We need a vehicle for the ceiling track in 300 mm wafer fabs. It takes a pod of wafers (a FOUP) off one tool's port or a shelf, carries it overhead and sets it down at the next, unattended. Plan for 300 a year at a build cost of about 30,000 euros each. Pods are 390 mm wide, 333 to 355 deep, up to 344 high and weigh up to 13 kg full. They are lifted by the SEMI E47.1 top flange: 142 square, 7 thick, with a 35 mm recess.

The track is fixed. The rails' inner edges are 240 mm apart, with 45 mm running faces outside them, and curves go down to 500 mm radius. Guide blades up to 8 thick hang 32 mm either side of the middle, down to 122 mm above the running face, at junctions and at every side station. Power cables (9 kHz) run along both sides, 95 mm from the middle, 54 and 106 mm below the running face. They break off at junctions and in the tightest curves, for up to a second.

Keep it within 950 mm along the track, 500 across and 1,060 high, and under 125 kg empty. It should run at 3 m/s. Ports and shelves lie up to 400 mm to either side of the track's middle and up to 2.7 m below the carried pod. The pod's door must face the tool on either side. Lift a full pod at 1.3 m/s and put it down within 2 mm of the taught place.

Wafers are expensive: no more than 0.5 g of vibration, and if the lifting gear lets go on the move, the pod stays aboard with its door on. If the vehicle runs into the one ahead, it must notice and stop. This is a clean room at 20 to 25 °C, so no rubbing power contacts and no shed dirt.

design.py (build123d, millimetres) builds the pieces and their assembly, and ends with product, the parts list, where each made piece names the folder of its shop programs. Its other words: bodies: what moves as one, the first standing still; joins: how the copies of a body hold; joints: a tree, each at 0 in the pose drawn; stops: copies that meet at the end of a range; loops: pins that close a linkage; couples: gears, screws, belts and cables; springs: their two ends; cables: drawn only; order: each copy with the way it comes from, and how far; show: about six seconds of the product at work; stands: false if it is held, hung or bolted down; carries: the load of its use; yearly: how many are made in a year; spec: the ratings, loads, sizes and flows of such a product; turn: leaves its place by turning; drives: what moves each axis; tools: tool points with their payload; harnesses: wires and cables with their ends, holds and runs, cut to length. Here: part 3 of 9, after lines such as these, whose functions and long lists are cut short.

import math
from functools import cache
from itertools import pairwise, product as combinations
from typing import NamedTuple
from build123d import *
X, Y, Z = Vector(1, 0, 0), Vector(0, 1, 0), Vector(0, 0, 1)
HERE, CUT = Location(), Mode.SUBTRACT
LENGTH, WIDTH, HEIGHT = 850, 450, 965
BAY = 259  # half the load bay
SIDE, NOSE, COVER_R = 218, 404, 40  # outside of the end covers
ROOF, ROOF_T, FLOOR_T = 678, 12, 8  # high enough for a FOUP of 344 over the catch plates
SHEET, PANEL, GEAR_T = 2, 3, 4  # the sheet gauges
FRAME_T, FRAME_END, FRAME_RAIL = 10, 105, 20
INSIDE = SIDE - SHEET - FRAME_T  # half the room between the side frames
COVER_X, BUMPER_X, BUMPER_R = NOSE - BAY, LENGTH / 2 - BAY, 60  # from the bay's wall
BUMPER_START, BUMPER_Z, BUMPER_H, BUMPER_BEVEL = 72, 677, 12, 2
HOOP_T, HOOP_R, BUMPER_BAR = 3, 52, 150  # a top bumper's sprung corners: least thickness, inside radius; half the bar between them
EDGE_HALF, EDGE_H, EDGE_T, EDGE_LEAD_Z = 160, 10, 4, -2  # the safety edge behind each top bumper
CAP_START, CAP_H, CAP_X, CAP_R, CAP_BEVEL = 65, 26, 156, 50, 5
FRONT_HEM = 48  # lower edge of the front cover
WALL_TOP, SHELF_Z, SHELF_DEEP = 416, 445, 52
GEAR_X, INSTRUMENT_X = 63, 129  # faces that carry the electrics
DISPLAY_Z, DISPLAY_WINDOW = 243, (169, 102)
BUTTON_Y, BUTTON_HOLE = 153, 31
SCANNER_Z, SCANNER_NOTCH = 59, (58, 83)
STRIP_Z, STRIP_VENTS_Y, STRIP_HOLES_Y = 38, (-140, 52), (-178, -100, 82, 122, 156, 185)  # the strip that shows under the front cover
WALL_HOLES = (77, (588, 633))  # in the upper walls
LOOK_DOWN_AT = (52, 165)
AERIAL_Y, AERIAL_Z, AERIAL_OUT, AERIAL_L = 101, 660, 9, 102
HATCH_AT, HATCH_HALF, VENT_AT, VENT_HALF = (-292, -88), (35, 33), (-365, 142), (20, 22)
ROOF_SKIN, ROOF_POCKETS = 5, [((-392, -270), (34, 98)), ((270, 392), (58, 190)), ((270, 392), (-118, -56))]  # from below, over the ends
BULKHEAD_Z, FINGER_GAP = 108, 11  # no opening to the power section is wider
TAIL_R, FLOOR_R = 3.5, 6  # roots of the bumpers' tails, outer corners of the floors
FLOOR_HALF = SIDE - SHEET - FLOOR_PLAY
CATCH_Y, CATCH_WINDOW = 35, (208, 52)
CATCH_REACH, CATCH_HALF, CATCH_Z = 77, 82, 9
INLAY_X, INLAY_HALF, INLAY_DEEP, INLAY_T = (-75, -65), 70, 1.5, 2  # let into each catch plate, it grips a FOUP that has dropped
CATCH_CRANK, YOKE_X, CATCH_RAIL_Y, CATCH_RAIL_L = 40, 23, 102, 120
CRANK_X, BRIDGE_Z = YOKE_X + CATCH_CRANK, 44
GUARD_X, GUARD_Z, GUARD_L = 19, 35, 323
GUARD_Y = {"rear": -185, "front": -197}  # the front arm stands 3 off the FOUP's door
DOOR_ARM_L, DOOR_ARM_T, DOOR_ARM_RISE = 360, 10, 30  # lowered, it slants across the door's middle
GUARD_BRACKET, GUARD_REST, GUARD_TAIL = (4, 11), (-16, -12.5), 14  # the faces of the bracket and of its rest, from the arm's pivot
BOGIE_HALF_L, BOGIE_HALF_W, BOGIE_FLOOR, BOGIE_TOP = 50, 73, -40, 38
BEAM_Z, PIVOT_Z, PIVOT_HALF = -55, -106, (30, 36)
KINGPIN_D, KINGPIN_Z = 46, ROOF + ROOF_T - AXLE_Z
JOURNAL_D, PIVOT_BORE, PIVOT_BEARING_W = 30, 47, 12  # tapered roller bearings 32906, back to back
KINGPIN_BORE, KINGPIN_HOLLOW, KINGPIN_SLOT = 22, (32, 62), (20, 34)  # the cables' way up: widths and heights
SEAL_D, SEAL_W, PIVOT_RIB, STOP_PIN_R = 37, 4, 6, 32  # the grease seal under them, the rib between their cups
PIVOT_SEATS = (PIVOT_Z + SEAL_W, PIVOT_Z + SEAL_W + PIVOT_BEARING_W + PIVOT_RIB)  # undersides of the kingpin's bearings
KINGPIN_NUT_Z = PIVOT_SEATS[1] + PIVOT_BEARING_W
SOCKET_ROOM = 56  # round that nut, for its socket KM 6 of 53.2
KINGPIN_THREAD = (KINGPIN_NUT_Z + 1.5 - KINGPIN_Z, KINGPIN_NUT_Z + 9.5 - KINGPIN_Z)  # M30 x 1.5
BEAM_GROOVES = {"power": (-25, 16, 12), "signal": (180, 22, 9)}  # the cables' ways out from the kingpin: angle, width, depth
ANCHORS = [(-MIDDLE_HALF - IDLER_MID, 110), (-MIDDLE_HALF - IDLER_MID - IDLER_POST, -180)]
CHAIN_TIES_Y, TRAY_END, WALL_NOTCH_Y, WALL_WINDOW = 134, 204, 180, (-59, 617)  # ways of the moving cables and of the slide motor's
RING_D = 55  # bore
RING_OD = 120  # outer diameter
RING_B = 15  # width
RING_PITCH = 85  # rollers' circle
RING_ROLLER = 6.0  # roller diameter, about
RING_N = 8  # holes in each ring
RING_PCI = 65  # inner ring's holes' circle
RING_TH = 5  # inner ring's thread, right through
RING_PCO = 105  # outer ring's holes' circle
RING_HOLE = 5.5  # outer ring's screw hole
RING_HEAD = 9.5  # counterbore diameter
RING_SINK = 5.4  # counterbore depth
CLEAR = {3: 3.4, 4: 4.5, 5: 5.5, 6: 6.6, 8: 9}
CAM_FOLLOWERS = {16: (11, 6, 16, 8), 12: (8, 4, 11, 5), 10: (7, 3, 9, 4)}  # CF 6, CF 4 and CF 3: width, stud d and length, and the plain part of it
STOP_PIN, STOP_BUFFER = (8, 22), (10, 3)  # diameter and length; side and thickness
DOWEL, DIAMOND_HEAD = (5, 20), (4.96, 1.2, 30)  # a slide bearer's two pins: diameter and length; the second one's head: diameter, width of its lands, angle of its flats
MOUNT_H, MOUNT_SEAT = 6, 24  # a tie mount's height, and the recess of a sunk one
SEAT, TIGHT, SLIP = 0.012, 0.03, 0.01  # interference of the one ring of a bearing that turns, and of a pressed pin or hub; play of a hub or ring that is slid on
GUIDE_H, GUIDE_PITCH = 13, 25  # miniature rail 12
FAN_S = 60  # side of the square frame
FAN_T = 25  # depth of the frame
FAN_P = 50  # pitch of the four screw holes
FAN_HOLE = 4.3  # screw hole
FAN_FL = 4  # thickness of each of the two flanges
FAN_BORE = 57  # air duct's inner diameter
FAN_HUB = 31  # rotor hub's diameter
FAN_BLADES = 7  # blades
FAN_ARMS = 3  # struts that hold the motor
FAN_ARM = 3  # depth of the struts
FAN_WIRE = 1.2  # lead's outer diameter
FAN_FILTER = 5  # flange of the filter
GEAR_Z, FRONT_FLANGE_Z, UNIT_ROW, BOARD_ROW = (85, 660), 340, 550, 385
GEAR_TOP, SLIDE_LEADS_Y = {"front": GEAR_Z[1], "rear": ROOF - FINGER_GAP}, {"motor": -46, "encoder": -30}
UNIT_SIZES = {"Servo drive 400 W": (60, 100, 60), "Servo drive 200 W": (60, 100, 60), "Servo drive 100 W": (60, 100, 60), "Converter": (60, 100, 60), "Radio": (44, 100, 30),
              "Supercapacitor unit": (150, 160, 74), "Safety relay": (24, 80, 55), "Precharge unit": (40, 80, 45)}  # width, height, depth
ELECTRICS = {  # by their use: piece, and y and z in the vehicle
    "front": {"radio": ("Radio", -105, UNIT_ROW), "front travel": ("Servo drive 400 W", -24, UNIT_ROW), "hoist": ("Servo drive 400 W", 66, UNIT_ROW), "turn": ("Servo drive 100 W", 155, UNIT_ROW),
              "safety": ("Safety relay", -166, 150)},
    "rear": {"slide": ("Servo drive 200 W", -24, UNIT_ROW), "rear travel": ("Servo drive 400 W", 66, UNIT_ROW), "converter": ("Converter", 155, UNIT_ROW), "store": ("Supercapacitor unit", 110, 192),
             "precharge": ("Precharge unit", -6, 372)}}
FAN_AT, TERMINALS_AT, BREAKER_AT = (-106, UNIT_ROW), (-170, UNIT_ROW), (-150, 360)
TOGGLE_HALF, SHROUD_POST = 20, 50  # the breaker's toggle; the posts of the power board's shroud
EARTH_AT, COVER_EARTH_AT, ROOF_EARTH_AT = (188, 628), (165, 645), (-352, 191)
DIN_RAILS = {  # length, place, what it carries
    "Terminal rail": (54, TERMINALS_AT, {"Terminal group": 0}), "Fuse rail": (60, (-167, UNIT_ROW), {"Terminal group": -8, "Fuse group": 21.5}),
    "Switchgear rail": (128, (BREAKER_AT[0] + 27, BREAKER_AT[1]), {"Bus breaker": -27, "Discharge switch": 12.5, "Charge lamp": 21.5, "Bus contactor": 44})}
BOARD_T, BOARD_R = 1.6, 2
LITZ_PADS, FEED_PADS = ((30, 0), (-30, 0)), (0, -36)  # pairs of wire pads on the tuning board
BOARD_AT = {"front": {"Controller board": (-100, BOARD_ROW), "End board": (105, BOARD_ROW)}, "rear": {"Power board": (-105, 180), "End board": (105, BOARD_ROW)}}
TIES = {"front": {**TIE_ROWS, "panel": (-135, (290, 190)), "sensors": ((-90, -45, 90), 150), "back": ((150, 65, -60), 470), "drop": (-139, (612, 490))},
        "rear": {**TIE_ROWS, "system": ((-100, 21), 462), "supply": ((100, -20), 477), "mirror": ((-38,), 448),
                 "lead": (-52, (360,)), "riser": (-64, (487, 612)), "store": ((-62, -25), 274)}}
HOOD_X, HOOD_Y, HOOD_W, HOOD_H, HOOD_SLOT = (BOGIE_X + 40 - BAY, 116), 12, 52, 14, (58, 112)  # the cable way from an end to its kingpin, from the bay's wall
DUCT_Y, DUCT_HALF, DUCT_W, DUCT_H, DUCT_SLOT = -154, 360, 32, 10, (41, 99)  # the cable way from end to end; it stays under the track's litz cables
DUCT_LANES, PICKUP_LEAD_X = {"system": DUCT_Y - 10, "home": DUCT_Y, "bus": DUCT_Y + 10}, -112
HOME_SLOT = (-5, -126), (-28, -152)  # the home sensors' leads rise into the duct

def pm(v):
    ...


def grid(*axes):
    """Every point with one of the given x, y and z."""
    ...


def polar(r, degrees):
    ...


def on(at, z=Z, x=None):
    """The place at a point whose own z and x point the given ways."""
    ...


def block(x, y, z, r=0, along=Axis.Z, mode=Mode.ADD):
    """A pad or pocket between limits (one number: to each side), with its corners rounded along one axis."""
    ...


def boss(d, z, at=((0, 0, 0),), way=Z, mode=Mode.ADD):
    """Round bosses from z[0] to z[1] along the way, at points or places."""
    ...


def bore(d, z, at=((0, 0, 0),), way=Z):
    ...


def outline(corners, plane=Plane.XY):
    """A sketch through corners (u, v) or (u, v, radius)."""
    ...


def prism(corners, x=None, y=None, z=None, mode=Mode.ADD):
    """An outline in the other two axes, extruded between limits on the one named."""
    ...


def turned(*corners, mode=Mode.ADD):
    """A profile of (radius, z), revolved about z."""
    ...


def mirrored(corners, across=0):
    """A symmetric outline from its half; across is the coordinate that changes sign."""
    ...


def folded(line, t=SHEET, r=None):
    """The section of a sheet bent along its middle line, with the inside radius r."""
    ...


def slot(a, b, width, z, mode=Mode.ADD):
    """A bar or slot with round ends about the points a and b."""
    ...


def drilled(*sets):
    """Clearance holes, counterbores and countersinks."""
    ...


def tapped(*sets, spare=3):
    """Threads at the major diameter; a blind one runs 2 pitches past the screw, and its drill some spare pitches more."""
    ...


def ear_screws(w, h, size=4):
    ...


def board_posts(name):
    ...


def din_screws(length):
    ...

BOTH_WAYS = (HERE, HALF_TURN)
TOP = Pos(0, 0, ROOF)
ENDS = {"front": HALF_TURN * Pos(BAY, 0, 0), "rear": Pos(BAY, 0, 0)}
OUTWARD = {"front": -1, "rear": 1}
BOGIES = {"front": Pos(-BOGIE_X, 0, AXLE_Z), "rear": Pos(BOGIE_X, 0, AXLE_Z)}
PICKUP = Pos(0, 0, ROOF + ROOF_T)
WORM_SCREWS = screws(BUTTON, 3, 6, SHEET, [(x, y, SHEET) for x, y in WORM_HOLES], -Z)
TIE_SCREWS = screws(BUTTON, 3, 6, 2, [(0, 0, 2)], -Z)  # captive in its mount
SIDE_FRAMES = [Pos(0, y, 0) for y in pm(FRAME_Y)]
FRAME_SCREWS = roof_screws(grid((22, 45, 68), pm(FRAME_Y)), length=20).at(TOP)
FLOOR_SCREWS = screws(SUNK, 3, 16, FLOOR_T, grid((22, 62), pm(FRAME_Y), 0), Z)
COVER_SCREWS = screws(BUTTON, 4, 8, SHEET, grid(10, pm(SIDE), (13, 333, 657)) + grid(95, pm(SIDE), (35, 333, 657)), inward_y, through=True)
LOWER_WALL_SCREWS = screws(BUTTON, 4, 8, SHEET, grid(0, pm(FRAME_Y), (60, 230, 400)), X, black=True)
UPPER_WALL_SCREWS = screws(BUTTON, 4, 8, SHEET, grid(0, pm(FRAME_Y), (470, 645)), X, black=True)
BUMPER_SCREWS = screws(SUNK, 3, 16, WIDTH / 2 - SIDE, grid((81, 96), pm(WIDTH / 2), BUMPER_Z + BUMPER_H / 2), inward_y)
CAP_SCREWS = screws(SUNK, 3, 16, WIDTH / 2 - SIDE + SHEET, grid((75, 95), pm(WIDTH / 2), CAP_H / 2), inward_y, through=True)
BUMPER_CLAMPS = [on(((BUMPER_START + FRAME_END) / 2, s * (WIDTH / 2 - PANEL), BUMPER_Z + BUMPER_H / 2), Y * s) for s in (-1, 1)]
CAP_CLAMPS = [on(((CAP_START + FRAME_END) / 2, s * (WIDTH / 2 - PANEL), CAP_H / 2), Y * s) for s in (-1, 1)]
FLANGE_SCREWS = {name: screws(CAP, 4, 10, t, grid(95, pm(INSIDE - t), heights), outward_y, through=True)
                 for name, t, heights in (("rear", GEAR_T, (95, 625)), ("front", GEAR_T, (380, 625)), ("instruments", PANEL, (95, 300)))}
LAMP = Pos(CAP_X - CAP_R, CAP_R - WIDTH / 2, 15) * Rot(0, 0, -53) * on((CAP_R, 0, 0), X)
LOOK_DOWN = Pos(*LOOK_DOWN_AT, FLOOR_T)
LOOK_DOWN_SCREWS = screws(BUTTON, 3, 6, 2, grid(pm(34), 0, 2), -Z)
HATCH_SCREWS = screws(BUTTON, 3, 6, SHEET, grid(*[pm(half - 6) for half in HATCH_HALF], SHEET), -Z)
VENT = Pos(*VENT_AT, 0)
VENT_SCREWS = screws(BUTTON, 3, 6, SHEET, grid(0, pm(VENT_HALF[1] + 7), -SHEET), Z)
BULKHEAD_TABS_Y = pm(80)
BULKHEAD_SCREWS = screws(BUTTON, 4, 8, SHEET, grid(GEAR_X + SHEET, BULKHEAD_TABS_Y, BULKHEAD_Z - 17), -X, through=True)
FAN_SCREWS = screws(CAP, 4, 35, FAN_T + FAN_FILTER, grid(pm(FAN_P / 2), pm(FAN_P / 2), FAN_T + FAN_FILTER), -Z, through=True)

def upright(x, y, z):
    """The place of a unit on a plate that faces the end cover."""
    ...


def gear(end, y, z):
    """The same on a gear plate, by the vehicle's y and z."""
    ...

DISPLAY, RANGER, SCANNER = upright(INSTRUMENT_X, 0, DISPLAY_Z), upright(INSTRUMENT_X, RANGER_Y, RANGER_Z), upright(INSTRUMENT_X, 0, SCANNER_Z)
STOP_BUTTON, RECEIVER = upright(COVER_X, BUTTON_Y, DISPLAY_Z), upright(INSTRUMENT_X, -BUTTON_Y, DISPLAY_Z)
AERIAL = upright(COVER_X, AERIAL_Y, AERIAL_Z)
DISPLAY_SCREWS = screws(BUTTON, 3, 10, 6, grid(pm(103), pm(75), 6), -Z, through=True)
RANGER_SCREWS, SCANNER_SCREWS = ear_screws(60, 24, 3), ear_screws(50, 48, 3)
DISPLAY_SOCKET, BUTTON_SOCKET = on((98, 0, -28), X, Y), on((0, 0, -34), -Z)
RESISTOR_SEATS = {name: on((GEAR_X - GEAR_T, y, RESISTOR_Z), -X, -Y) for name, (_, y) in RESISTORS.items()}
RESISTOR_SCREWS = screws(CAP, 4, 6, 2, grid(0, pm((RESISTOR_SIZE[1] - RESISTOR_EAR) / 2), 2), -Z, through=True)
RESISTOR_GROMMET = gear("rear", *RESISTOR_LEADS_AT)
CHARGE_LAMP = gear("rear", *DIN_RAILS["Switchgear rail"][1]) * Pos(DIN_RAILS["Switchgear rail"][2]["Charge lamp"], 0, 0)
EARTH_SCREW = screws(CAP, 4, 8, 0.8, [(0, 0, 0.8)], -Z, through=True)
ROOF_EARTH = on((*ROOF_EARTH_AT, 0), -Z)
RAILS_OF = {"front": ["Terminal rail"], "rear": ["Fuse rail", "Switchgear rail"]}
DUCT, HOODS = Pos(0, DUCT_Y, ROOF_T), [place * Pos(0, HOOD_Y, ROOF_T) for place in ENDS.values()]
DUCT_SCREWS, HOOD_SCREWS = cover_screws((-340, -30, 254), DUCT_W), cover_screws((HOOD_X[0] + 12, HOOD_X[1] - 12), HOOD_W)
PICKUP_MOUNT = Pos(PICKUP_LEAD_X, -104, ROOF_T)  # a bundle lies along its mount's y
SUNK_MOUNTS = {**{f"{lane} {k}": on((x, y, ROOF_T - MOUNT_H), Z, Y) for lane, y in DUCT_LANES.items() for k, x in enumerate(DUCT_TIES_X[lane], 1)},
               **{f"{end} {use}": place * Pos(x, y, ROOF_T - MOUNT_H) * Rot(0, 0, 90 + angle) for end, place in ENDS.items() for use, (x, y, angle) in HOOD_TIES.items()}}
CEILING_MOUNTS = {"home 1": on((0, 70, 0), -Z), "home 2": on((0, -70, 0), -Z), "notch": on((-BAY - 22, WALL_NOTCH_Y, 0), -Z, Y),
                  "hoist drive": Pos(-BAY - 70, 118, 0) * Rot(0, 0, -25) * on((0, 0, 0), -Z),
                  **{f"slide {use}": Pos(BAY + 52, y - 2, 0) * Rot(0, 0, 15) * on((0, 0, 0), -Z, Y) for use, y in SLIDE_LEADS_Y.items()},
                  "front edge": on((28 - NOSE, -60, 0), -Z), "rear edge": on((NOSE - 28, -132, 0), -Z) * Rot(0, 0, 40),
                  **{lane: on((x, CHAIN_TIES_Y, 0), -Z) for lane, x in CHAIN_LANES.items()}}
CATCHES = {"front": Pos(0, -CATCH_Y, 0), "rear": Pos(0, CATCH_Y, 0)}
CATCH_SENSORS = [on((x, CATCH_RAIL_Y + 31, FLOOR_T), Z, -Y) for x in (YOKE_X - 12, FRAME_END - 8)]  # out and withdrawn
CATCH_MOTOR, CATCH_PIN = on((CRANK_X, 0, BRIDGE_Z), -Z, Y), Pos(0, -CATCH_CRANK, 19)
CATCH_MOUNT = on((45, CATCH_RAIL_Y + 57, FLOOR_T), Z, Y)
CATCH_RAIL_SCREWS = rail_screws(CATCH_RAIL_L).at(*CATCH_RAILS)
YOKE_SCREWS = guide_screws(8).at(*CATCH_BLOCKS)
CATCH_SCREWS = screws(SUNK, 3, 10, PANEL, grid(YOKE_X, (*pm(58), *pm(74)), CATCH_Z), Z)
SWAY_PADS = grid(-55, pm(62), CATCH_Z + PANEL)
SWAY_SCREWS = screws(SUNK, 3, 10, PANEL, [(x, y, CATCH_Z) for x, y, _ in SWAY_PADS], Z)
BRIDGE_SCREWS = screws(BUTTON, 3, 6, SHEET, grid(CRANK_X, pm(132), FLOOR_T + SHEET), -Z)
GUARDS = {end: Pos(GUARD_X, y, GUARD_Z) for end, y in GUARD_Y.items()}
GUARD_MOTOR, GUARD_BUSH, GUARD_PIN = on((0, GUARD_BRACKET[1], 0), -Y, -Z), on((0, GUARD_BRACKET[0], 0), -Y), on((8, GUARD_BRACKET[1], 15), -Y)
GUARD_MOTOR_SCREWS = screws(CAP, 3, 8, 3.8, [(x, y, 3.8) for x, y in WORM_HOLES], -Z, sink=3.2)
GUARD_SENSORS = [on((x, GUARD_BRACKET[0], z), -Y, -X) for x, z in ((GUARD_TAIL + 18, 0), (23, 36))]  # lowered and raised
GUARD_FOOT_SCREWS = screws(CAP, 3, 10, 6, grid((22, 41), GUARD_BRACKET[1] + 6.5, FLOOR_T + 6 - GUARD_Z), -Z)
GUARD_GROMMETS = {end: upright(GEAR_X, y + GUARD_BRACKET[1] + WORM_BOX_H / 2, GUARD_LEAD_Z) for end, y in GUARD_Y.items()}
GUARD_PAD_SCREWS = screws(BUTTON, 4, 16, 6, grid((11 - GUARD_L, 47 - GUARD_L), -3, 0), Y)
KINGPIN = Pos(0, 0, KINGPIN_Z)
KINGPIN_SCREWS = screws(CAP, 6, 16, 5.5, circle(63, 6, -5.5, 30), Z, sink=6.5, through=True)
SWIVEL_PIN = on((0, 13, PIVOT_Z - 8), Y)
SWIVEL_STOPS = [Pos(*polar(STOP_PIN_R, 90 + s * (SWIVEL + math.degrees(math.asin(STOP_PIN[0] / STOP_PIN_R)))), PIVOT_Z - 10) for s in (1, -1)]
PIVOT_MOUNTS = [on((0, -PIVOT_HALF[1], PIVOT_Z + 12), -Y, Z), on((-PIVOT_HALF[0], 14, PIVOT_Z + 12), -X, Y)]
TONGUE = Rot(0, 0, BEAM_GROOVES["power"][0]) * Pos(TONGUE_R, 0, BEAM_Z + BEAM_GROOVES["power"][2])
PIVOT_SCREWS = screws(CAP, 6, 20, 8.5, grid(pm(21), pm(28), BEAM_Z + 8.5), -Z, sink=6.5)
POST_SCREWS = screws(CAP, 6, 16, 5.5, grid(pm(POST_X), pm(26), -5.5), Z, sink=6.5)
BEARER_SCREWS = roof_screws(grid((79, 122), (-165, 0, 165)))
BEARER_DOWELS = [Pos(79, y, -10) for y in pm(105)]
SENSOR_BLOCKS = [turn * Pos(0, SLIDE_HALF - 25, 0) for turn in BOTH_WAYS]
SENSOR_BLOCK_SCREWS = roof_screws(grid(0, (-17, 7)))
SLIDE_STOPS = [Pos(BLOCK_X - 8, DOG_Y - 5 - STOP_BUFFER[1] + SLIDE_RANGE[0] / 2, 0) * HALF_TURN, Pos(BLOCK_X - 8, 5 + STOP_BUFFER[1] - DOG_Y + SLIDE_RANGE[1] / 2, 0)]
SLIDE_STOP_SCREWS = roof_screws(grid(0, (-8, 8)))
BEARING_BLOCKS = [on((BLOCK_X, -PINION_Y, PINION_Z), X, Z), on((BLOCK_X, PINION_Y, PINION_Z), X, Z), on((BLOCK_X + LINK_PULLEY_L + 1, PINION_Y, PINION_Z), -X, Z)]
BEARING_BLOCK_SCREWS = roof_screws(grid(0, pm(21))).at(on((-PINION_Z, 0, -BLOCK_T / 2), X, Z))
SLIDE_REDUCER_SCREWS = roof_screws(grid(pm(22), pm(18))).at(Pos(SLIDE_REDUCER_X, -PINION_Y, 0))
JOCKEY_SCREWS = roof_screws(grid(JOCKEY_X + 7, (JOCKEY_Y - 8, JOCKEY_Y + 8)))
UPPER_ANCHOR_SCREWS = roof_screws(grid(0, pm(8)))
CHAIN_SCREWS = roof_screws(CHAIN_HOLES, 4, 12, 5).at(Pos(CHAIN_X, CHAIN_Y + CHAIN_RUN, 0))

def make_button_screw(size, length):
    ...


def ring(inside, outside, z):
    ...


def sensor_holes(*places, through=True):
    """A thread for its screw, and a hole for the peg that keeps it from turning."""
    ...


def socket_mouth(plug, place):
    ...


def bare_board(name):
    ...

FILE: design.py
@cache
def make_hoist_board():
    return bare_board("Hoist board")


@cache
def make_tuning_board():
    with BuildPart() as p:
        add(bare_board("Tuning board"))
        bore(3.6, (0, BOARD_T), [(x, y + dy, 0) for x, y in LITZ_PADS for dy in pm(6)])
        bore(1.6, (0, BOARD_T), [(FEED_PADS[0] + dx, FEED_PADS[1], 0) for dx in pm(3.9)])
    return p.part


@cache
def make_turn_bearing_outer_ring():
    p, h, c = RING_PITCH / 2, RING_ROLLER * 0.707, RING_B / 2
    with BuildPart() as ring:
        with BuildSketch(Plane.XZ):
            with BuildLine():  # the V is the rollers' track
                Polyline((p + 0.25, 0), (RING_OD / 2, 0), (RING_OD / 2, RING_B), (p + 0.25, RING_B), (p + 0.25, c + h), (p + 0.25 + h, c), (p + 0.25, c - h), close=True)
            make_face()
        revolve(axis=Axis.Z)
        chamfer(ring.edges().filter_by(GeomType.CIRCLE).group_by(SortBy.RADIUS)[-1], RING_B * 0.05)
        with Locations((0, 0, RING_B)):
            with PolarLocations(RING_PCO / 2, RING_N):
                CounterBoreHole(RING_HOLE / 2, RING_HEAD / 2, RING_SINK)
    return ring.part


@cache
def make_turn_bearing_inner_ring():
    p, h, c = RING_PITCH / 2, RING_ROLLER * 0.707, RING_B / 2
    with BuildPart() as ring:
        with BuildSketch(Plane.XZ):
            with BuildLine():
                Polyline((RING_D / 2, 0), (p - 0.25, 0), (p - 0.25, c - h), (p, c - h), (p + h, c), (p, c + h), (p - 0.25, c + h), (p - 0.25, RING_B), (RING_D / 2, RING_B), close=True)
            make_face()
        revolve(axis=Axis.Z)
        chamfer(ring.edges().filter_by(GeomType.CIRCLE).group_by(SortBy.RADIUS)[0], RING_B * 0.05)
        with PolarLocations(RING_PCI / 2, RING_N):
            Cylinder(RING_TH / 2, 2 * RING_B, mode=Mode.SUBTRACT)  # tapped through
    return ring.part


@cache
def make_fan_frame():
    with BuildPart() as frame:
        with BuildSketch(Plane.XY, Plane.XY.offset(FAN_T - FAN_FL)):
            RectangleRounded(FAN_S, FAN_S, (FAN_S - FAN_P) * 0.42)
        extrude(amount=FAN_FL)
        with Locations((0, 0, FAN_T / 2)):
            Cylinder(FAN_S / 2 - 0.2, FAN_T)
            Cylinder(FAN_BORE / 2, FAN_T, mode=Mode.SUBTRACT)
        with Locations((0, 0, FAN_ARM / 2)):
            Cylinder(FAN_HUB / 2, FAN_ARM)  # motor's base, with the circuit board inside
        reach = (FAN_BORE + 1 - FAN_HUB) / 2 + 1
        for k in range(FAN_ARMS):
            with Locations(Location((0, 0, 0), (0, 0, 360 / FAN_ARMS * k - 90)) * Location((FAN_HUB / 2 - 1 + reach / 2, 0, FAN_ARM / 2))):
                Box(reach, 2 * FAN_WIRE + 1.4, FAN_ARM)
        with Locations(*[(x, y, FAN_T / 2) for x in (-FAN_P / 2, FAN_P / 2) for y in (-FAN_P / 2, FAN_P / 2)]):
            Cylinder(FAN_HOLE / 2, FAN_T, mode=Mode.SUBTRACT)
        with Locations((0, -FAN_HUB / 2 + 1 - FAN_S / 2, FAN_WIRE / 2)):
            Box(2 * FAN_WIRE + 0.1, FAN_S, FAN_WIRE + 0.1, mode=Mode.SUBTRACT)  # the leads' channel, out through the flange
    return frame.part


@cache
def make_fan_rotor():
    low, high = FAN_ARM + 0.4, FAN_T - 0.5
    tall, tip = high - low - 0.8, FAN_BORE / 2 - 0.012 * FAN_S - 0.1
    with BuildPart() as blade:
        for r, lean in ((FAN_HUB / 2 - 0.6, 48), (tip + 2, 28)):
            c, s = math.cos(math.radians(lean)), math.sin(math.radians(lean))
            half = tall / s / 2 * 0.94
            with BuildSketch(Plane((r, 0, (low + high) / 2), (0, c, s), (1, 0, 0))):
                with BuildLine():
                    ThreePointArc((-half, 0), (0, half * 0.14 + 0.5 + FAN_S / 150), (half, 0))
                    ThreePointArc((half, 0), (0, half * 0.14), (-half, 0))
                make_face()
        loft()
        with Locations((0, 0, (low + high) / 2)):
            Cylinder(tip, high - low, mode=Mode.INTERSECT)
    with BuildPart() as rotor:
        with Locations((0, 0, (low + high) / 2)):
            Cylinder(FAN_HUB / 2, high - low)
        fillet(rotor.edges().group_by(Axis.Z)[-1], FAN_HUB * 0.04)
        for k in range(FAN_BLADES):
            add(blade.part.rotate(Axis.Z, 360 / FAN_BLADES * k))
    return rotor.part


@cache
def make_fan_filter():
    with BuildPart() as p:
        block(FAN_S / 2, FAN_S / 2, (0, FAN_FILTER), 4)
        boss(FAN_S - 1, (FAN_FILTER, 2 * FAN_FILTER))
        with BuildSketch(Plane.XY.offset(2 * FAN_FILTER)):
            Circle(FAN_BORE / 2 - 2)
            with PolarLocations(0, 3, angular_range=180):
                Rectangle(FAN_S, 2.5, mode=CUT)
        extrude(amount=-2, mode=CUT)  # the mat lies under these ribs
        drilled(FAN_SCREWS.at(Pos(0, 0, -FAN_T)))
    return p.part


@cache
def make_vent_filter():
    with BuildPart() as p:
        block(*VENT_HALF, (0, ROOF_T - 2), 6)
    return p.part


@cache
def make_stop_buffer(long=STOP_BUFFER[0]):
    side, thick = STOP_BUFFER
    with BuildPart() as p:
        block(long / 2, side / 2, (0, thick), 1)
    return p.part


@cache
def make_display():
    with BuildPart() as p:
        block(107, 79, (0, 6), 3)
        block(98, 70, (-39, 0), 2)
        block(89.5, 56.5, (5, 6), mode=CUT)
        socket_mouth("Micro-Fit 2x2", DISPLAY_SOCKET)
        drilled(DISPLAY_SCREWS)
    return p.part


@cache
def make_display_glass():
    with BuildPart() as p:
        block(88, 55, (5, 6))
    return p.part


@cache
def make_stop_button_body():
    with BuildPart() as p:
        turned((0, -34), (7.5, -34), (7.5, -9.5), (8, -9.5), (8, 0), (BUTTON_HOLE / 2, 0), (BUTTON_HOLE / 2, 2, 1), (6.6, 2), (6.6, -4), (0, -4))
        socket_mouth("Micro-Fit 2x2", BUTTON_SOCKET)
    return p.part


@cache
def make_stop_button_head():
    with BuildPart() as p:
        turned((0, 0), (6.55, 0), (6.55, 6.2), (12, 6.2), (12, 13, 2), (0, 13))  # latched 4 further in, its whole rim still stands outside the cover
    return p.part


@cache
def make_panel_nut():
    return ring(16, 20, (0, 4))


@cache
def make_remote_receiver():
    with BuildPart() as p:
        turned((0, -24), (7.5, -24), (7.5, -9.5), (8, -9.5), (8, 0), (17, 0), (17, 12, 2), (0, 12))
    return p.part


@cache
def make_distance_sensor():
    with BuildPart() as p:
        block(43, 12, (0, 2), 2)
        block(30, 12, (2, 13), 3)
        bore(14, (12, 13), grid(pm(14), 0, 0))
        turned((2.5, 0), (4.2, 0), (4.2, 7.5), (2.5, 7.5), mode=CUT)  # M8 socket
        drilled(RANGER_SCREWS)
    return p.part


@cache
def make_obstacle_scanner():
    with BuildPart() as p:
        block(38, 12, (0, 2), 2)
        block(25, 24, (-28, 13), 5, Axis.Y)
        drilled(SCANNER_SCREWS)
    return p.part


@cache
def make_look_down_sensor():
    with BuildPart() as p:
        block(39, 10, (0, 2), 2)
        block(28, 29, (0.5 - FLOOR_T, 34), 6)
        lenses = [(s * 10, -s * 11, -FLOOR_T) for s in (-1, 1)]
        bore(24, (0, 2.5), lenses)
        boss(14, (1, 2.5), lenses)
        drilled(LOOK_DOWN_SCREWS)
    return p.part


@cache
def make_aerial():
    """About its stud; the rod hangs from a knuckle."""
    with BuildPart() as rod:
        turned((0, 0), (4, 0), (4, 12), (5, 13), (5, AERIAL_L, 4), (0, AERIAL_L))
    with BuildPart() as p:
        turned((0, -10), (3, -10), (3, 0), (5, 0), (5, AERIAL_OUT + 6, 1.5), (0, AERIAL_OUT + 6))
        with Locations(on((0, 0, AERIAL_OUT), -Y)):
            add(rod.part)
    return p.part


@cache
def make_status_lamp():
    with BuildPart() as p:
        turned((0, -10), (2.5, -10), (2.5, 12, 2), (0, 12))
    return p.part


@cache
def make_grommet():
    with BuildPart() as p:
        turned((2.5, 1.5), (5.5, 1.5), (5.5, 0), (4, 0), (4, -GEAR_T), (5.5, -GEAR_T), (5.5, -GEAR_T - 1.5), (2.5, -GEAR_T - 1.5))
    return p.part


@cache
def make_guard_bush():
    with BuildPart() as p:
        turned((5.02, 1), (9, 1), (9, 0), (6 + TIGHT / 2, 0), (6 + TIGHT / 2, -5.5), (5.7, -6), (5.02, -6))
    return p.part


@cache
def make_tie_mount():
    with BuildPart() as p:
        block(6, 8, (0, MOUNT_H), 1)
        block(3.2, 8, (TIE_SCREWS.grip, MOUNT_H), mode=CUT)
        block(6, 2.5, (2.5, 4.5), mode=CUT)
        with Locations(*TIE_SCREWS.seats):
            add(make_button_screw(TIE_SCREWS.size, TIE_SCREWS.length))
    return p.part


@cache
def make_safety_edge():
    with BuildPart() as p:
        prism(mirrored([(EDGE_H / 2, 0), (EDGE_H / 2, EDGE_T - 1.5, 1), (2, EDGE_T - 1.5), (1.5, EDGE_T, 1)]), x=EDGE_HALF)
    return p.part


# ======== Body

@cache
def make_top_plate():
    through, pocket = (0, ROOF_T), (0, ROOF_T - ROOF_SKIN)
    with BuildPart() as p:
        block(NOSE, SIDE, through, COVER_R)
        for x, y in ROOF_POCKETS:
            block(x, y, pocket, 12, mode=CUT)
        with GridLocations(62, 126, 2, 2):
            block(17, 48, pocket, 12, mode=CUT)  # between the slide's bearers
        for way, hood in zip(OUTWARD.values(), HOODS):  # cable ways
            block(tuple(way * (BAY + x) for x in DUCT_SLOT), (DUCT_Y - DUCT_W / 2, DUCT_Y + DUCT_W / 2), through, 6, mode=CUT)
            with Locations(hood):
                block(HOOD_SLOT, HOOD_W / 2, (-ROOF_T, 0), 8, mode=CUT)
            slot((way * (NOSE - 20), 0), (way * LENGTH / 2, 0), 9, pocket, CUT)  # the safety edge's lead
        slot(*HOME_SLOT, 13, through, CUT)
        bore(MOUNT_SEAT, (0, MOUNT_H), SUNK_MOUNTS.values())
        with Locations(HATCH_AT):
            block(*[half - 13 for half in HATCH_HALF], through, 6, mode=CUT)
        with Locations(VENT):
            block(*VENT_HALF, through, 6, mode=CUT)  # air outlet over the drives
        bore(DOWEL[0], (0, 30), [side * pin for side in BOTH_WAYS for pin in BEARER_DOWELS])
        drilled(FRAME_SCREWS.at(*ENDS.values()).seen_from(TOP), KINGPIN_SCREWS.at(KINGPIN).at(*BOGIES.values()).seen_from(TOP), POST_SCREWS.at(PICKUP).seen_from(TOP))
        drilled(BEARER_SCREWS.at(*BOTH_WAYS), SENSOR_BLOCK_SCREWS.at(*SENSOR_BLOCKS), BEARING_BLOCK_SCREWS.at(*BEARING_BLOCKS), SLIDE_REDUCER_SCREWS)
        drilled(SLIDE_STOP_SCREWS.at(*SLIDE_STOPS), UPPER_ANCHOR_SCREWS.at(*[Pos(a) for a in ANCHORS]), CHAIN_SCREWS, JOCKEY_SCREWS)
        tapped(BUMPER_SCREWS.at(*ENDS.values()).seen_from(TOP), HATCH_SCREWS.at(Pos(*HATCH_AT, ROOF_T)), VENT_SCREWS.at(VENT), DUCT_SCREWS.at(DUCT), HOOD_SCREWS.at(*HOODS))
        tapped(TIE_SCREWS.at(PICKUP_MOUNT, *CEILING_MOUNTS.values()), TIE_SCREWS._replace(through=True).at(*SUNK_MOUNTS.values()))
        tapped(EARTH_SCREW._replace(through=False).at(ROOF_EARTH), spare=2)
    return p.part


def cable_cover(x, width, high, shut):
    """A hat section along x, with a flap at the ends that are shut."""
    wall, top = (width + SHEET) / 2, high + SHEET / 2
    prism(folded(mirrored([(-wall - 14, SHEET / 2), (-wall, SHEET / 2), (-wall, top)])), x=x)
    for end in shut:
        flap = end + math.copysign(2.5 * SHEET, end)
        prism(folded([(end, top), (flap, top), (flap, 0.5)]), y=width / 2 - SHEET)


@cache
def make_cable_duct():
    with BuildPart() as p:
        cable_cover(DUCT_HALF, DUCT_W, DUCT_H, pm(DUCT_HALF))
        block((PICKUP_LEAD_X - 12, PICKUP_LEAD_X + 28), (DUCT_W / 2 - 7, DUCT_W + 5), (0, DUCT_H + SHEET), 3, mode=CUT)  # the pickup's lead enters
        drilled(DUCT_SCREWS)
    return p.part


@cache
def make_cable_hood():
    with BuildPart() as p:
        cable_cover(HOOD_X, HOOD_W, HOOD_H, HOOD_X[1:])
        drilled(HOOD_SCREWS)
    return p.part


@cache
def make_vent_grille():
    with BuildPart() as p:
        block(VENT_HALF[0] + 4, VENT_HALF[1] + 13, (-SHEET, 0), 4)
        with GridLocations(1, 9, 1, 5):
            block(VENT_HALF[0] - 2, 3, (-SHEET, 0), 2, mode=CUT)
        drilled(VENT_SCREWS)
    return p.part


@cache
def make_hatch():
    with BuildPart() as p:
        block(*HATCH_HALF, (0, SHEET), 4)
        drilled(HATCH_SCREWS)
    return p.part


@cache
def make_side_frame():
    with BuildPart() as p:
        block((SHEET, FRAME_END), FRAME_T / 2, (FLOOR_T, ROOF))
        with Locations(*grid(0, 0, (115, 265, 415, 565))):
            block((SHEET + FRAME_RAIL, FRAME_END - FRAME_RAIL), FRAME_T, 66, 10, Axis.Y, CUT)
        tapped(*[s.seen_from(SIDE_FRAMES[1]) for s in (FRAME_SCREWS, FLOOR_SCREWS, COVER_SCREWS, CAP_SCREWS, LOWER_WALL_SCREWS, UPPER_WALL_SCREWS, *FLANGE_SCREWS.values())])
    return p.part


def floor_plate(end):
    """Its threads are blind, so that nothing drops on the ports."""
    prism(mirrored([(0, -FLOOR_HALF), (FRAME_END, -FLOOR_HALF, FLOOR_R)], 1), z=(0, FLOOR_T))
    drilled(FLOOR_SCREWS)
    catch = (CATCH_RAIL_SCREWS._replace(through=False), BRIDGE_SCREWS, TIE_SCREWS.at(CATCH_MOUNT))
    tapped(*[s.at(CATCHES[end]) for s in catch], GUARD_FOOT_SCREWS.at(GUARDS[end]), spare=2)
    sensor_holes(*[CATCHES[end] * place for place in CATCH_SENSORS], through=False)


@cache
def make_front_floor():
    with BuildPart() as p:
        floor_plate("front")
        with Locations(LOOK_DOWN_AT):
            block(29, 30, (0, FLOOR_T), 6, mode=CUT)
        block((19, 72), (77, 92), (0, FLOOR_T), 4, mode=CUT)  # vents
        block((84, FRAME_END + 5), (-192, -151), (0, FLOOR_T), 4, mode=CUT)
        block((FRAME_END - 4, FRAME_END + 5), (-70, 44), (0, FLOOR_T), 3.5, mode=CUT)
        tapped(LOOK_DOWN_SCREWS.at(LOOK_DOWN), spare=2)
    return p.part


@cache
def make_rear_floor():
    with BuildPart() as p:
        floor_plate("rear")
    return p.part

def end_cover(hem):
    prism(folded(mirrored([(0, SHEET / 2 - SIDE), (COVER_X - SHEET / 2, SHEET / 2 - SIDE)], 1), r=COVER_R - SHEET), z=(0, ROOF - 0.5))
    steps = [(FRAME_END - 1, CAP_H + 1), (FRAME_END - 1, hem)] if hem > CAP_H + 1 else []
    prism([(0, 0, 5), (CAP_START - 1, 0), (CAP_START - 1, CAP_H + 1), *steps, (BUMPER_X, hem), (BUMPER_X, ROOF - 1.5), (0, ROOF - 1.5, 5)], y=WIDTH / 2, mode=Mode.INTERSECT)
    drilled(COVER_SCREWS)


@cache
def make_front_cover():
    with BuildPart() as p:
        end_cover(FRONT_HEM)
        with Locations(DISPLAY):
            block(DISPLAY_WINDOW[0] / 2, DISPLAY_WINDOW[1] / 2, (0, 30), 1, mode=CUT)
        with Locations(RANGER):
            block(27, 9, (0, 30), 8, mode=CUT)
        bore(BUTTON_HOLE, (0, 30), [RECEIVER])
        bore(16.2, (-SHEET, 0), [STOP_BUTTON])
        bore(CLEAR[6], (-SHEET, 0), [AERIAL])
        block((INSTRUMENT_X, BUMPER_X), SCANNER_NOTCH[0] / 2, (0, SCANNER_NOTCH[1]), 2, Axis.X, CUT)
    return p.part


@cache
def make_rear_cover():
    with BuildPart() as p:
        end_cover(CAP_H + 1)
        with Locations(gear("rear", *BREAKER_AT)):
            block(TOGGLE_HALF + 2, 21, (0, COVER_X), 3, mode=CUT)  # the vehicle is switched off here
        bore(8, (0, COVER_X), [CHARGE_LAMP])  # no cover comes off while this lamp is lit
    return p.part


def bumper(start, nose, r, inside, high, bevel):
    """A band round one end, with thin tails under the clamps."""
    with BuildPart(mode=Mode.PRIVATE) as band:
        prism(mirrored([(0, -WIDTH / 2), (nose, -WIDTH / 2, r)], 1), z=(0, high))
        chamfer(band.edges().filter_by(Plane.XY), bevel)
    add(band.part)
    block((0, start), WIDTH, (0, high), mode=CUT)
    block((0, FRAME_END), inside, (0, high), FLOOR_R, mode=CUT)
    for s in (-1, 1):
        block((0, FRAME_END + TAIL_R), (s * (WIDTH / 2 - PANEL), s * WIDTH), (0, high), TAIL_R, mode=CUT)


@cache
def make_top_bumper():
    """Its thin corners stand clear of the top plate and spring, so that a knock anywhere presses the bar on the safety edge."""
    with BuildPart() as p:
        bumper(BUMPER_START, BUMPER_X, BUMPER_R, SIDE, BUMPER_H, BUMPER_BEVEL)
        prism(mirrored([(0, SIDE), (BUMPER_X - HOOP_T, SIDE, HOOP_R), (BUMPER_X - HOOP_T, BUMPER_BAR, 7), (COVER_X + EDGE_T, BUMPER_BAR, 2)], 1), z=(0, BUMPER_H), mode=CUT)
        bore(CLEAR[3], (-8, 0), BUMPER_SCREWS.at(Pos(0, 0, -BUMPER_Z)).seats)
    return p.part


def bottom_cap():
    bumper(CAP_START, CAP_X, CAP_R, SIDE - SHEET, CAP_H, CAP_BEVEL)
    block((0, COVER_X - SHEET), SIDE - SHEET, (FLOOR_T, CAP_H), COVER_R - SHEET, mode=CUT)
    bore(CLEAR[3], (-10, 0), CAP_SCREWS.seats)


@cache
def make_front_cap():
    with BuildPart() as p:
        bottom_cap()
    return p.part


@cache
def make_rear_cap():
    with BuildPart() as p:
        bottom_cap()
        slot((113, -54), (113, 78), 7, (0, FLOOR_T), CUT)  # vents
        slot((131, -106), (131, -45), 10, (0, FLOOR_T), CUT)
        bore(5, (-20, 1), [LAMP])
    return p.part


@cache
def make_bumper_clamp():
    with BuildPart() as p:
        block((FRAME_END - BUMPER_START) / 2 - 0.5, BUMPER_H / 2, (0, PANEL), 1)
        drilled(BUMPER_SCREWS.seen_from(BUMPER_CLAMPS[0]))
    return p.part


@cache
def make_cap_clamp():
    with BuildPart() as p:
        block((FRAME_END - CAP_START) / 2 - 0.5, CAP_H / 2, (0, PANEL), 1)
        drilled(CAP_SCREWS.seen_from(CAP_CLAMPS[0]))
    return p.part


@cache
def make_upper_wall():
    with BuildPart() as p:
        prism(folded([(SHEET / 2, ROOF - 0.5), (SHEET / 2, SHELF_Z + SHEET / 2), (SHELF_DEEP, SHELF_Z + SHEET / 2), (SHELF_DEEP, WALL_TOP - 16)]), y=SIDE - SHEET)
        for s in (-1, 1):
            block((0, SHELF_DEEP + 5), (s * (INSIDE - 1), s * SIDE), (0, SHELF_Z + 6), mode=CUT)  # clears the side frames
        block(SHEET, (-WALL_NOTCH_Y - 18, -WALL_NOTCH_Y + 22), (ROOF - 26, ROOF + 10), 6, Axis.X, CUT)  # cable ways
        with Locations((0, *WALL_WINDOW)):
            block(SHEET, 18, 10, 6, Axis.X, CUT)
        bore(4, (0, SHEET), grid(0, *WALL_HOLES), X)
        drilled(UPPER_WALL_SCREWS)
    return p.part


def lower_wall(end):
    block((0, SHEET), SIDE - SHEET, (FLOOR_T, WALL_TOP))
    for s in (-1, 1):
        block((0, SHEET), (s * (INSIDE - 0.5), s * (SIDE - SHEET)), (WALL_TOP, SHELF_Z + 5.5))
    with Locations(CATCHES[end]):
        block(SHEET, CATCH_WINDOW[0] / 2, (0, CATCH_WINDOW[1]), 2, Axis.X, CUT)
    drilled(LOWER_WALL_SCREWS)


@cache
def make_front_wall():
    with BuildPart() as p:
        lower_wall("front")
        block(SHEET, (GUARD_Y["front"] + 1.5 - DOOR_ARM_T, GUARD_Y["front"] + 4.5), (22, GUARD_Z + DOOR_ARM_L + 6), 2, Axis.X, CUT)  # way of the door arm
    return p.part


@cache
def make_rear_wall():
    y = GUARD_Y["rear"]
    with BuildPart() as p:
        lower_wall("rear")
        prism([(y - 10, 22), (y + 14, 22), (y + 14, 280), (y + 44, 280), (y + 44, WALL_TOP), (y - 10, WALL_TOP)], x=SHEET, mode=CUT)  # way of the guard arm and its pad
    return p.part


def channel(face, lip, z, t):
    """A plate across an end frame, with a flange to each side frame."""
    prism(folded(mirrored([(lip, t / 2 - INSIDE), (face - t / 2, t / 2 - INSIDE)], 1), t), z=z)


def tie_places(end, row):
    """A bundle lies along the x of each."""
    y, z = TIES[end][row]
    return [gear(end, *at) * Rot(0, 0, 90 * isinstance(z, tuple)) for at in grid(y, z)]


def gear_plate(end):
    channel(GEAR_X, FRAME_END - 1, (GEAR_Z[0], GEAR_TOP[end]), GEAR_T)
    drilled(FLANGE_SCREWS[end])
    tapped(*[ear_screws(*UNIT_SIZES[name][:2]).at(gear(end, y, z)) for name, y, z in ELECTRICS[end].values()], EARTH_SCREW.at(gear(end, *EARTH_AT)))
    tapped(*[board_posts(name).at(gear(end, *at)) for name, at in BOARD_AT[end].items()])
    tapped(*[din_screws(length).at(gear(end, *at)) for length, at, _ in map(DIN_RAILS.get, RAILS_OF[end])])
    bore(8, (-GEAR_T, 0), [GUARD_GROMMETS[end]])
    with Locations(*[place * Pos(0, y, 0) for row in TIES[end] for place in tie_places(end, row) for y in pm(4)]):
        block(3, 2, (-GEAR_T, 0), 1, mode=CUT)  # a slot to each side of a tie's bridge


@cache
def make_front_gear_plate():
    with BuildPart() as p:
        gear_plate("front")
        for s in (-1, 1):
            block((0, FRAME_END), (s * (INSIDE - 14), s * WIDTH), (0, FRONT_FLANGE_Z), 3, Axis.X, CUT)  # the instrument panel's flanges lie here
            block((0, FRAME_END), (s * 20, s * 115), (170, 280), 10, Axis.X, CUT)
        block((0, FRAME_END), (106, 162), (456, 481), 10, Axis.X, CUT)  # the chain's signal cables come through
    return p.part


@cache
def make_rear_gear_plate():
    with BuildPart() as p:
        gear_plate("rear")
        with Locations(gear("rear", *FAN_AT)):
            for y in range(-20, 21, 10):
                block(math.sqrt((FAN_BORE / 2) ** 2 - y * y) - 1, (y - 3, y + 3), (-GEAR_T, 0), 2.5, mode=CUT)  # the fan's grille
        with Locations(*[gear("rear", y, GEAR_Z[1]) for y in SLIDE_LEADS_Y.values()]):
            block(5, (-2, 20), (-GEAR_T, 0), 4, mode=CUT)  # the slide motor's cables come through
        bore(8, (-GEAR_T, 0), [RESISTOR_GROMMET])
        tapped(FAN_SCREWS.at(gear("rear", *FAN_AT)), BULKHEAD_SCREWS, RESISTOR_SCREWS.at(*RESISTOR_SEATS.values()))
    return p.part


@cache
def make_bulkhead():
    """It shuts the power section off from the catch's window, and lets the air through."""
    edge, z = GEAR_X + FINGER_GAP, (BULKHEAD_Z, BULKHEAD_Z + SHEET)
    with BuildPart() as p:
        prism(mirrored([(edge, GEAR_T + 1 - INSIDE, 2), (FRAME_END + 2, GEAR_T + 1 - INSIDE), (FRAME_END + 2, -INSIDE - 2), (COVER_X - 6, -INSIDE - 2, 30)], 1), z=z)
        for y in BULKHEAD_TABS_Y:
            prism(folded([(edge, sum(z) / 2), (GEAR_X + SHEET / 2, sum(z) / 2), (GEAR_X + SHEET / 2, GEAR_Z[0])]), y=(y - 15, y + 15))
        with GridLocations(1, 16, 1, 22):
            block((edge + 10, COVER_X - 16), 4, z, 3, mode=CUT)
        drilled(BULKHEAD_SCREWS)
    return p.part


@cache
def make_instrument_panel():
    with BuildPart() as p:
        channel(INSTRUMENT_X, FRAME_END - FRAME_RAIL, (28, 328), PANEL)
        with Locations(DISPLAY):
            block(98.5, 70.5, PANEL, 2, mode=CUT)
        with Locations(SCANNER):
            block(25.5, (-40, 24.5), PANEL, mode=CUT)
        bore(16.2, pm(PANEL), [RECEIVER])
        bore(BUTTON_HOLE, (-30, 0), [STOP_BUTTON])
        bore(12, pm(PANEL), [RANGER])
        with Locations(*[upright(INSTRUMENT_X, y, STRIP_Z) for y in STRIP_VENTS_Y]), GridLocations(11, 1, 3, 1):
            block(2.5, 6, PANEL, 2, mode=CUT)
        bore(5, pm(PANEL), grid(INSTRUMENT_X, STRIP_HOLES_Y, STRIP_Z), X)
        drilled(FLANGE_SCREWS["instruments"])
        tapped(DISPLAY_SCREWS.at(DISPLAY), RANGER_SCREWS.at(RANGER), SCANNER_SCREWS.at(SCANNER))
    return p.part


# ======== Load retention

@cache
def make_catch_plate():
    z = (CATCH_Z, CATCH_Z + PANEL)
    with BuildPart() as p:
        block((-CATCH_REACH, YOKE_X + 14), CATCH_HALF, z, 10)
        block((-28, 4), 58, z, 6, mode=CUT)
        bore(5, z, grid(-42, (-40, -20, 20, 40), 0))
        block(INLAY_X, INLAY_HALF, (z[1] - INLAY_DEEP, z[1]), 3, mode=CUT)
        drilled(CATCH_SCREWS, SWAY_SCREWS)
    return p.part


@cache
def make_catch_inlay():
    low = CATCH_Z + PANEL - INLAY_DEEP
    with BuildPart() as p:
        block((INLAY_X[0] + 0.1, INLAY_X[1] - 0.1), INLAY_HALF - 0.1, (low, low + INLAY_T), 3)
    return p.part


@cache
def make_sway_pad():
    with BuildPart() as p:
        turned((0, 0), (7.5, 0), (7.5, 22, 2), (0, 22))  # beside low FOUPs too, which hang higher over the plate
        tapped(SWAY_SCREWS.seen_from(Pos(SWAY_PADS[0])))
    return p.part


@cache
def make_catch_yoke():
    x, seat = (YOKE_X - 14, YOKE_X + 14), FLOOR_T + GUIDE_H
    with BuildPart() as p:
        block(x, CATCH_RAIL_Y + 14, (seat, seat + 5))
        block(x, CATCH_HALF, (CATCH_Z + PANEL, seat))
        slot((YOKE_X, -CATCH_CRANK - 1), (YOKE_X, CATCH_CRANK + 1), 10.1, (0, seat + 5), CUT)
        drilled(YOKE_SCREWS)
        tapped(CATCH_SCREWS)
    return p.part


def crank_pin_boss(place):
    """It takes the whole stud of a small cam follower: a reamed seat, then the thread."""
    _, d, reach, _ = CAM_FOLLOWERS[10]
    boss(8, (-reach, 0), [place])
    bore(d, (-reach, 0), [place])


@cache
def make_catch_crank():
    """About its motor's shaft, whose flat faces +x."""
    with BuildPart() as p:
        slot((0, 0), (0, -CATCH_CRANK), 16, (10, 16))
        boss(16, (3, 10))
        bore(6, (3, 16))
        bore(3, (0, 8), [(0, 0, 6.5)], X)
        crank_pin_boss(CATCH_PIN)
    return p.part


@cache
def make_catch_bridge():
    foot, top = FLOOR_T + SHEET / 2, BRIDGE_Z - SHEET / 2
    with BuildPart() as p:
        prism(folded(mirrored([(-138, foot), (-120, foot), (-120, top)])), x=(CRANK_X - 18, CRANK_X + 18))
        bore(11, pm(SHEET), [CATCH_MOTOR])
        drilled(BRIDGE_SCREWS, WORM_SCREWS.at(CATCH_MOTOR))
    return p.part


@cache
def make_guard_bracket():
    sole, (face, back) = FLOOR_T - GUARD_Z, GUARD_BRACKET
    with BuildPart() as p:
        prism([(GUARD_REST[0], sole), (47, sole), (47, 44, 5), (GUARD_REST[0], 44, 5)], y=GUARD_BRACKET)
        block((GUARD_REST[0], 47), (back, back + 12), (sole, sole + 6))
        block(GUARD_REST, (-3, face), (sole, -6))
        bore(12, (face - back, 0), [GUARD_BUSH])
        bore(4 - TIGHT, (0, back - face), [GUARD_PIN])
        drilled(GUARD_FOOT_SCREWS, GUARD_MOTOR_SCREWS.at(GUARD_MOTOR))
        sensor_holes(*GUARD_SENSORS)
    return p.part


def guard_lever(corners, thick, rise=0):
    """Its journal runs in the bracket's bush; lowered, it lies on the bracket's rest and its tail faces a sensor; raised, its back meets the stop pin. Tail and set screw are turned by its rise."""
    with BuildSketch(Plane.XZ.offset(-3), mode=Mode.PRIVATE) as side:
        add(outline(corners))
        add(outline(mirrored([(GUARD_REST[0] - 1, 6), (GUARD_TAIL, 6)], 1)).rotate(Axis.Z, rise))
        Circle(8)
        fillet([v for v in side.vertices() if math.hypot(v.X, v.Y) < 8.1], 3.5)
    extrude(side.sketch, thick, dir=-Y)
    boss(9.98, (3, GUARD_BRACKET[1] - 1.5), way=Y)
    bore(6, (3 - thick, GUARD_BRACKET[1]), way=Y)
    bore(3, (0, 8), way=-Z.rotate(Axis.Y, -rise))


@cache
def make_guard_arm():
    with BuildPart() as p:
        guard_lever(mirrored([(0, 6), (-GUARD_L, 6)], 1), 6)
        drilled(GUARD_PAD_SCREWS)
    return p.part


@cache
def make_door_arm():
    """A door that comes unlatched meets it long before it leaves its frame."""
    heel = Vector(GUARD_REST[0] - 1, -6).rotate(Axis.Z, DOOR_ARM_RISE)
    with BuildPart() as p:
        guard_lever([(0, 0), (0, 6), (-DOOR_ARM_L, 6, 4), (-DOOR_ARM_L, -4, 4), (heel.X, heel.Y)], DOOR_ARM_T, DOOR_ARM_RISE)
    return p.part


@cache
def make_guard_pad():
    with BuildPart() as p:
        block((-GUARD_L - 14, 65 - GUARD_L), (3, 18), (-12, 16), 4, Axis.Y)  # it stands 3 off a FOUP 355 deep
        tapped(GUARD_PAD_SCREWS)
    return p.part


# ======== Bogie

@cache
def make_kingpin():
    """The bogie's cables enter at its foot and rise along its axis, where the swivel only twists them."""
    seat, r, (thread, top) = PIVOT_SEATS[0] - KINGPIN_Z, KINGPIN_D / 2, KINGPIN_THREAD
    collar, journal, crest, inside, (hollow, deep) = seat - SEAL_W - 1, (JOURNAL_D + SEAT) / 2, JOURNAL_D / 2, KINGPIN_BORE / 2, KINGPIN_HOLLOW
    with BuildPart() as p:
        turned((hollow / 2, 0), (39, 0), (39, 12), (r, 12, 3), (r, collar), (SEAL_D / 2, collar, 0.8), (SEAL_D / 2, seat - 1), (SEAL_D / 2 - 0.5, seat), (journal, seat), (journal, seat + PIVOT_BEARING_W),
               (crest - SLIP / 2, seat + PIVOT_BEARING_W), (crest - SLIP / 2, thread - 2.5), (crest - 1.2, thread - 2.5), (crest - 1.2, thread),
               (crest, thread), (crest, top - 1), (crest - 1, top), (inside + 1.5, top), (inside, top - 2.6), (inside, deep + 5), (hollow / 2, deep))
        block(40, KINGPIN_SLOT[0] / 2, (0, KINGPIN_SLOT[1]), mode=CUT)
        bore(STOP_PIN[0] - TIGHT, (-4, 12), [KINGPIN.inverse() * SWIVEL_PIN])
        tapped(KINGPIN_SCREWS)
    return p.part


def cable_grooves():
    """Between pivot block and roller beam."""
    for angle, width, deep in BEAM_GROOVES.values():
        slot((0, 0), polar(2 * BOGIE_HALF_L, angle), width, (BEAM_Z - 5, BEAM_Z + deep), CUT)


@cache
def make_pivot_block():
    """The vehicle's weight comes down the kingpin's nut and the upper bearing onto the rib. The nut preloads the pair, which takes the roll moment of a side transfer."""
    with BuildPart() as p:
        block(*PIVOT_HALF, (PIVOT_Z, BEAM_Z), 2)
        bore(PIVOT_BORE - 5, (PIVOT_Z, BEAM_Z))
        for z in ((PIVOT_Z, PIVOT_SEATS[1] - PIVOT_RIB), (PIVOT_SEATS[1], BEAM_Z)):
            bore(PIVOT_BORE - SEAT, z)
        bore(SOCKET_ROOM, (KINGPIN_NUT_Z, BEAM_Z))
        cable_grooves()
        for under, past in ((0.2, 2), (TIGHT, 0)):  # drilled, reamed
            bore(STOP_PIN[0] - under, (0, STOP_PIN[1] + past), SWIVEL_STOPS)
        tapped(PIVOT_SCREWS, TIE_SCREWS.at(*PIVOT_MOUNTS))
    return p.part


@cache
def make_pivot_cone():
    """With its rollers; its back face lies at z = 0."""
    with BuildPart() as p:
        turned((JOURNAL_D / 2, 0), (18, 0), (18, 1), (21.9, 3), (20.3, 11), (17.5, 11), (17.5, PIVOT_BEARING_W), (JOURNAL_D / 2, PIVOT_BEARING_W))
    return p.part


@cache
def make_pivot_cup():
    with BuildPart() as p:
        turned((22, 3), (PIVOT_BORE / 2, 3), (PIVOT_BORE / 2, PIVOT_BEARING_W), (20.2, PIVOT_BEARING_W))
    return p.part


@cache
def make_pivot_seal():
    r, lip = PIVOT_BORE / 2 + TIGHT, SEAL_D / 2
    with BuildPart() as p:
        turned((lip + 1, 0), (r, 0), (r, SEAL_W), (r - 1.5, SEAL_W), (r - 1.5, 1.5), (lip + 1.5, 1.5), (lip + 0.8, 2.8), (lip, 2.8), (lip, 2))
    return p.part


def tie_tongue():
    with BuildPart() as p:
        prism(mirrored([(-20, 4), (3, 4, 4), (7, 7), (10, 7)], 1), z=(0, BOGIE_FLOOR - TONGUE.position.Z))
    return p.part
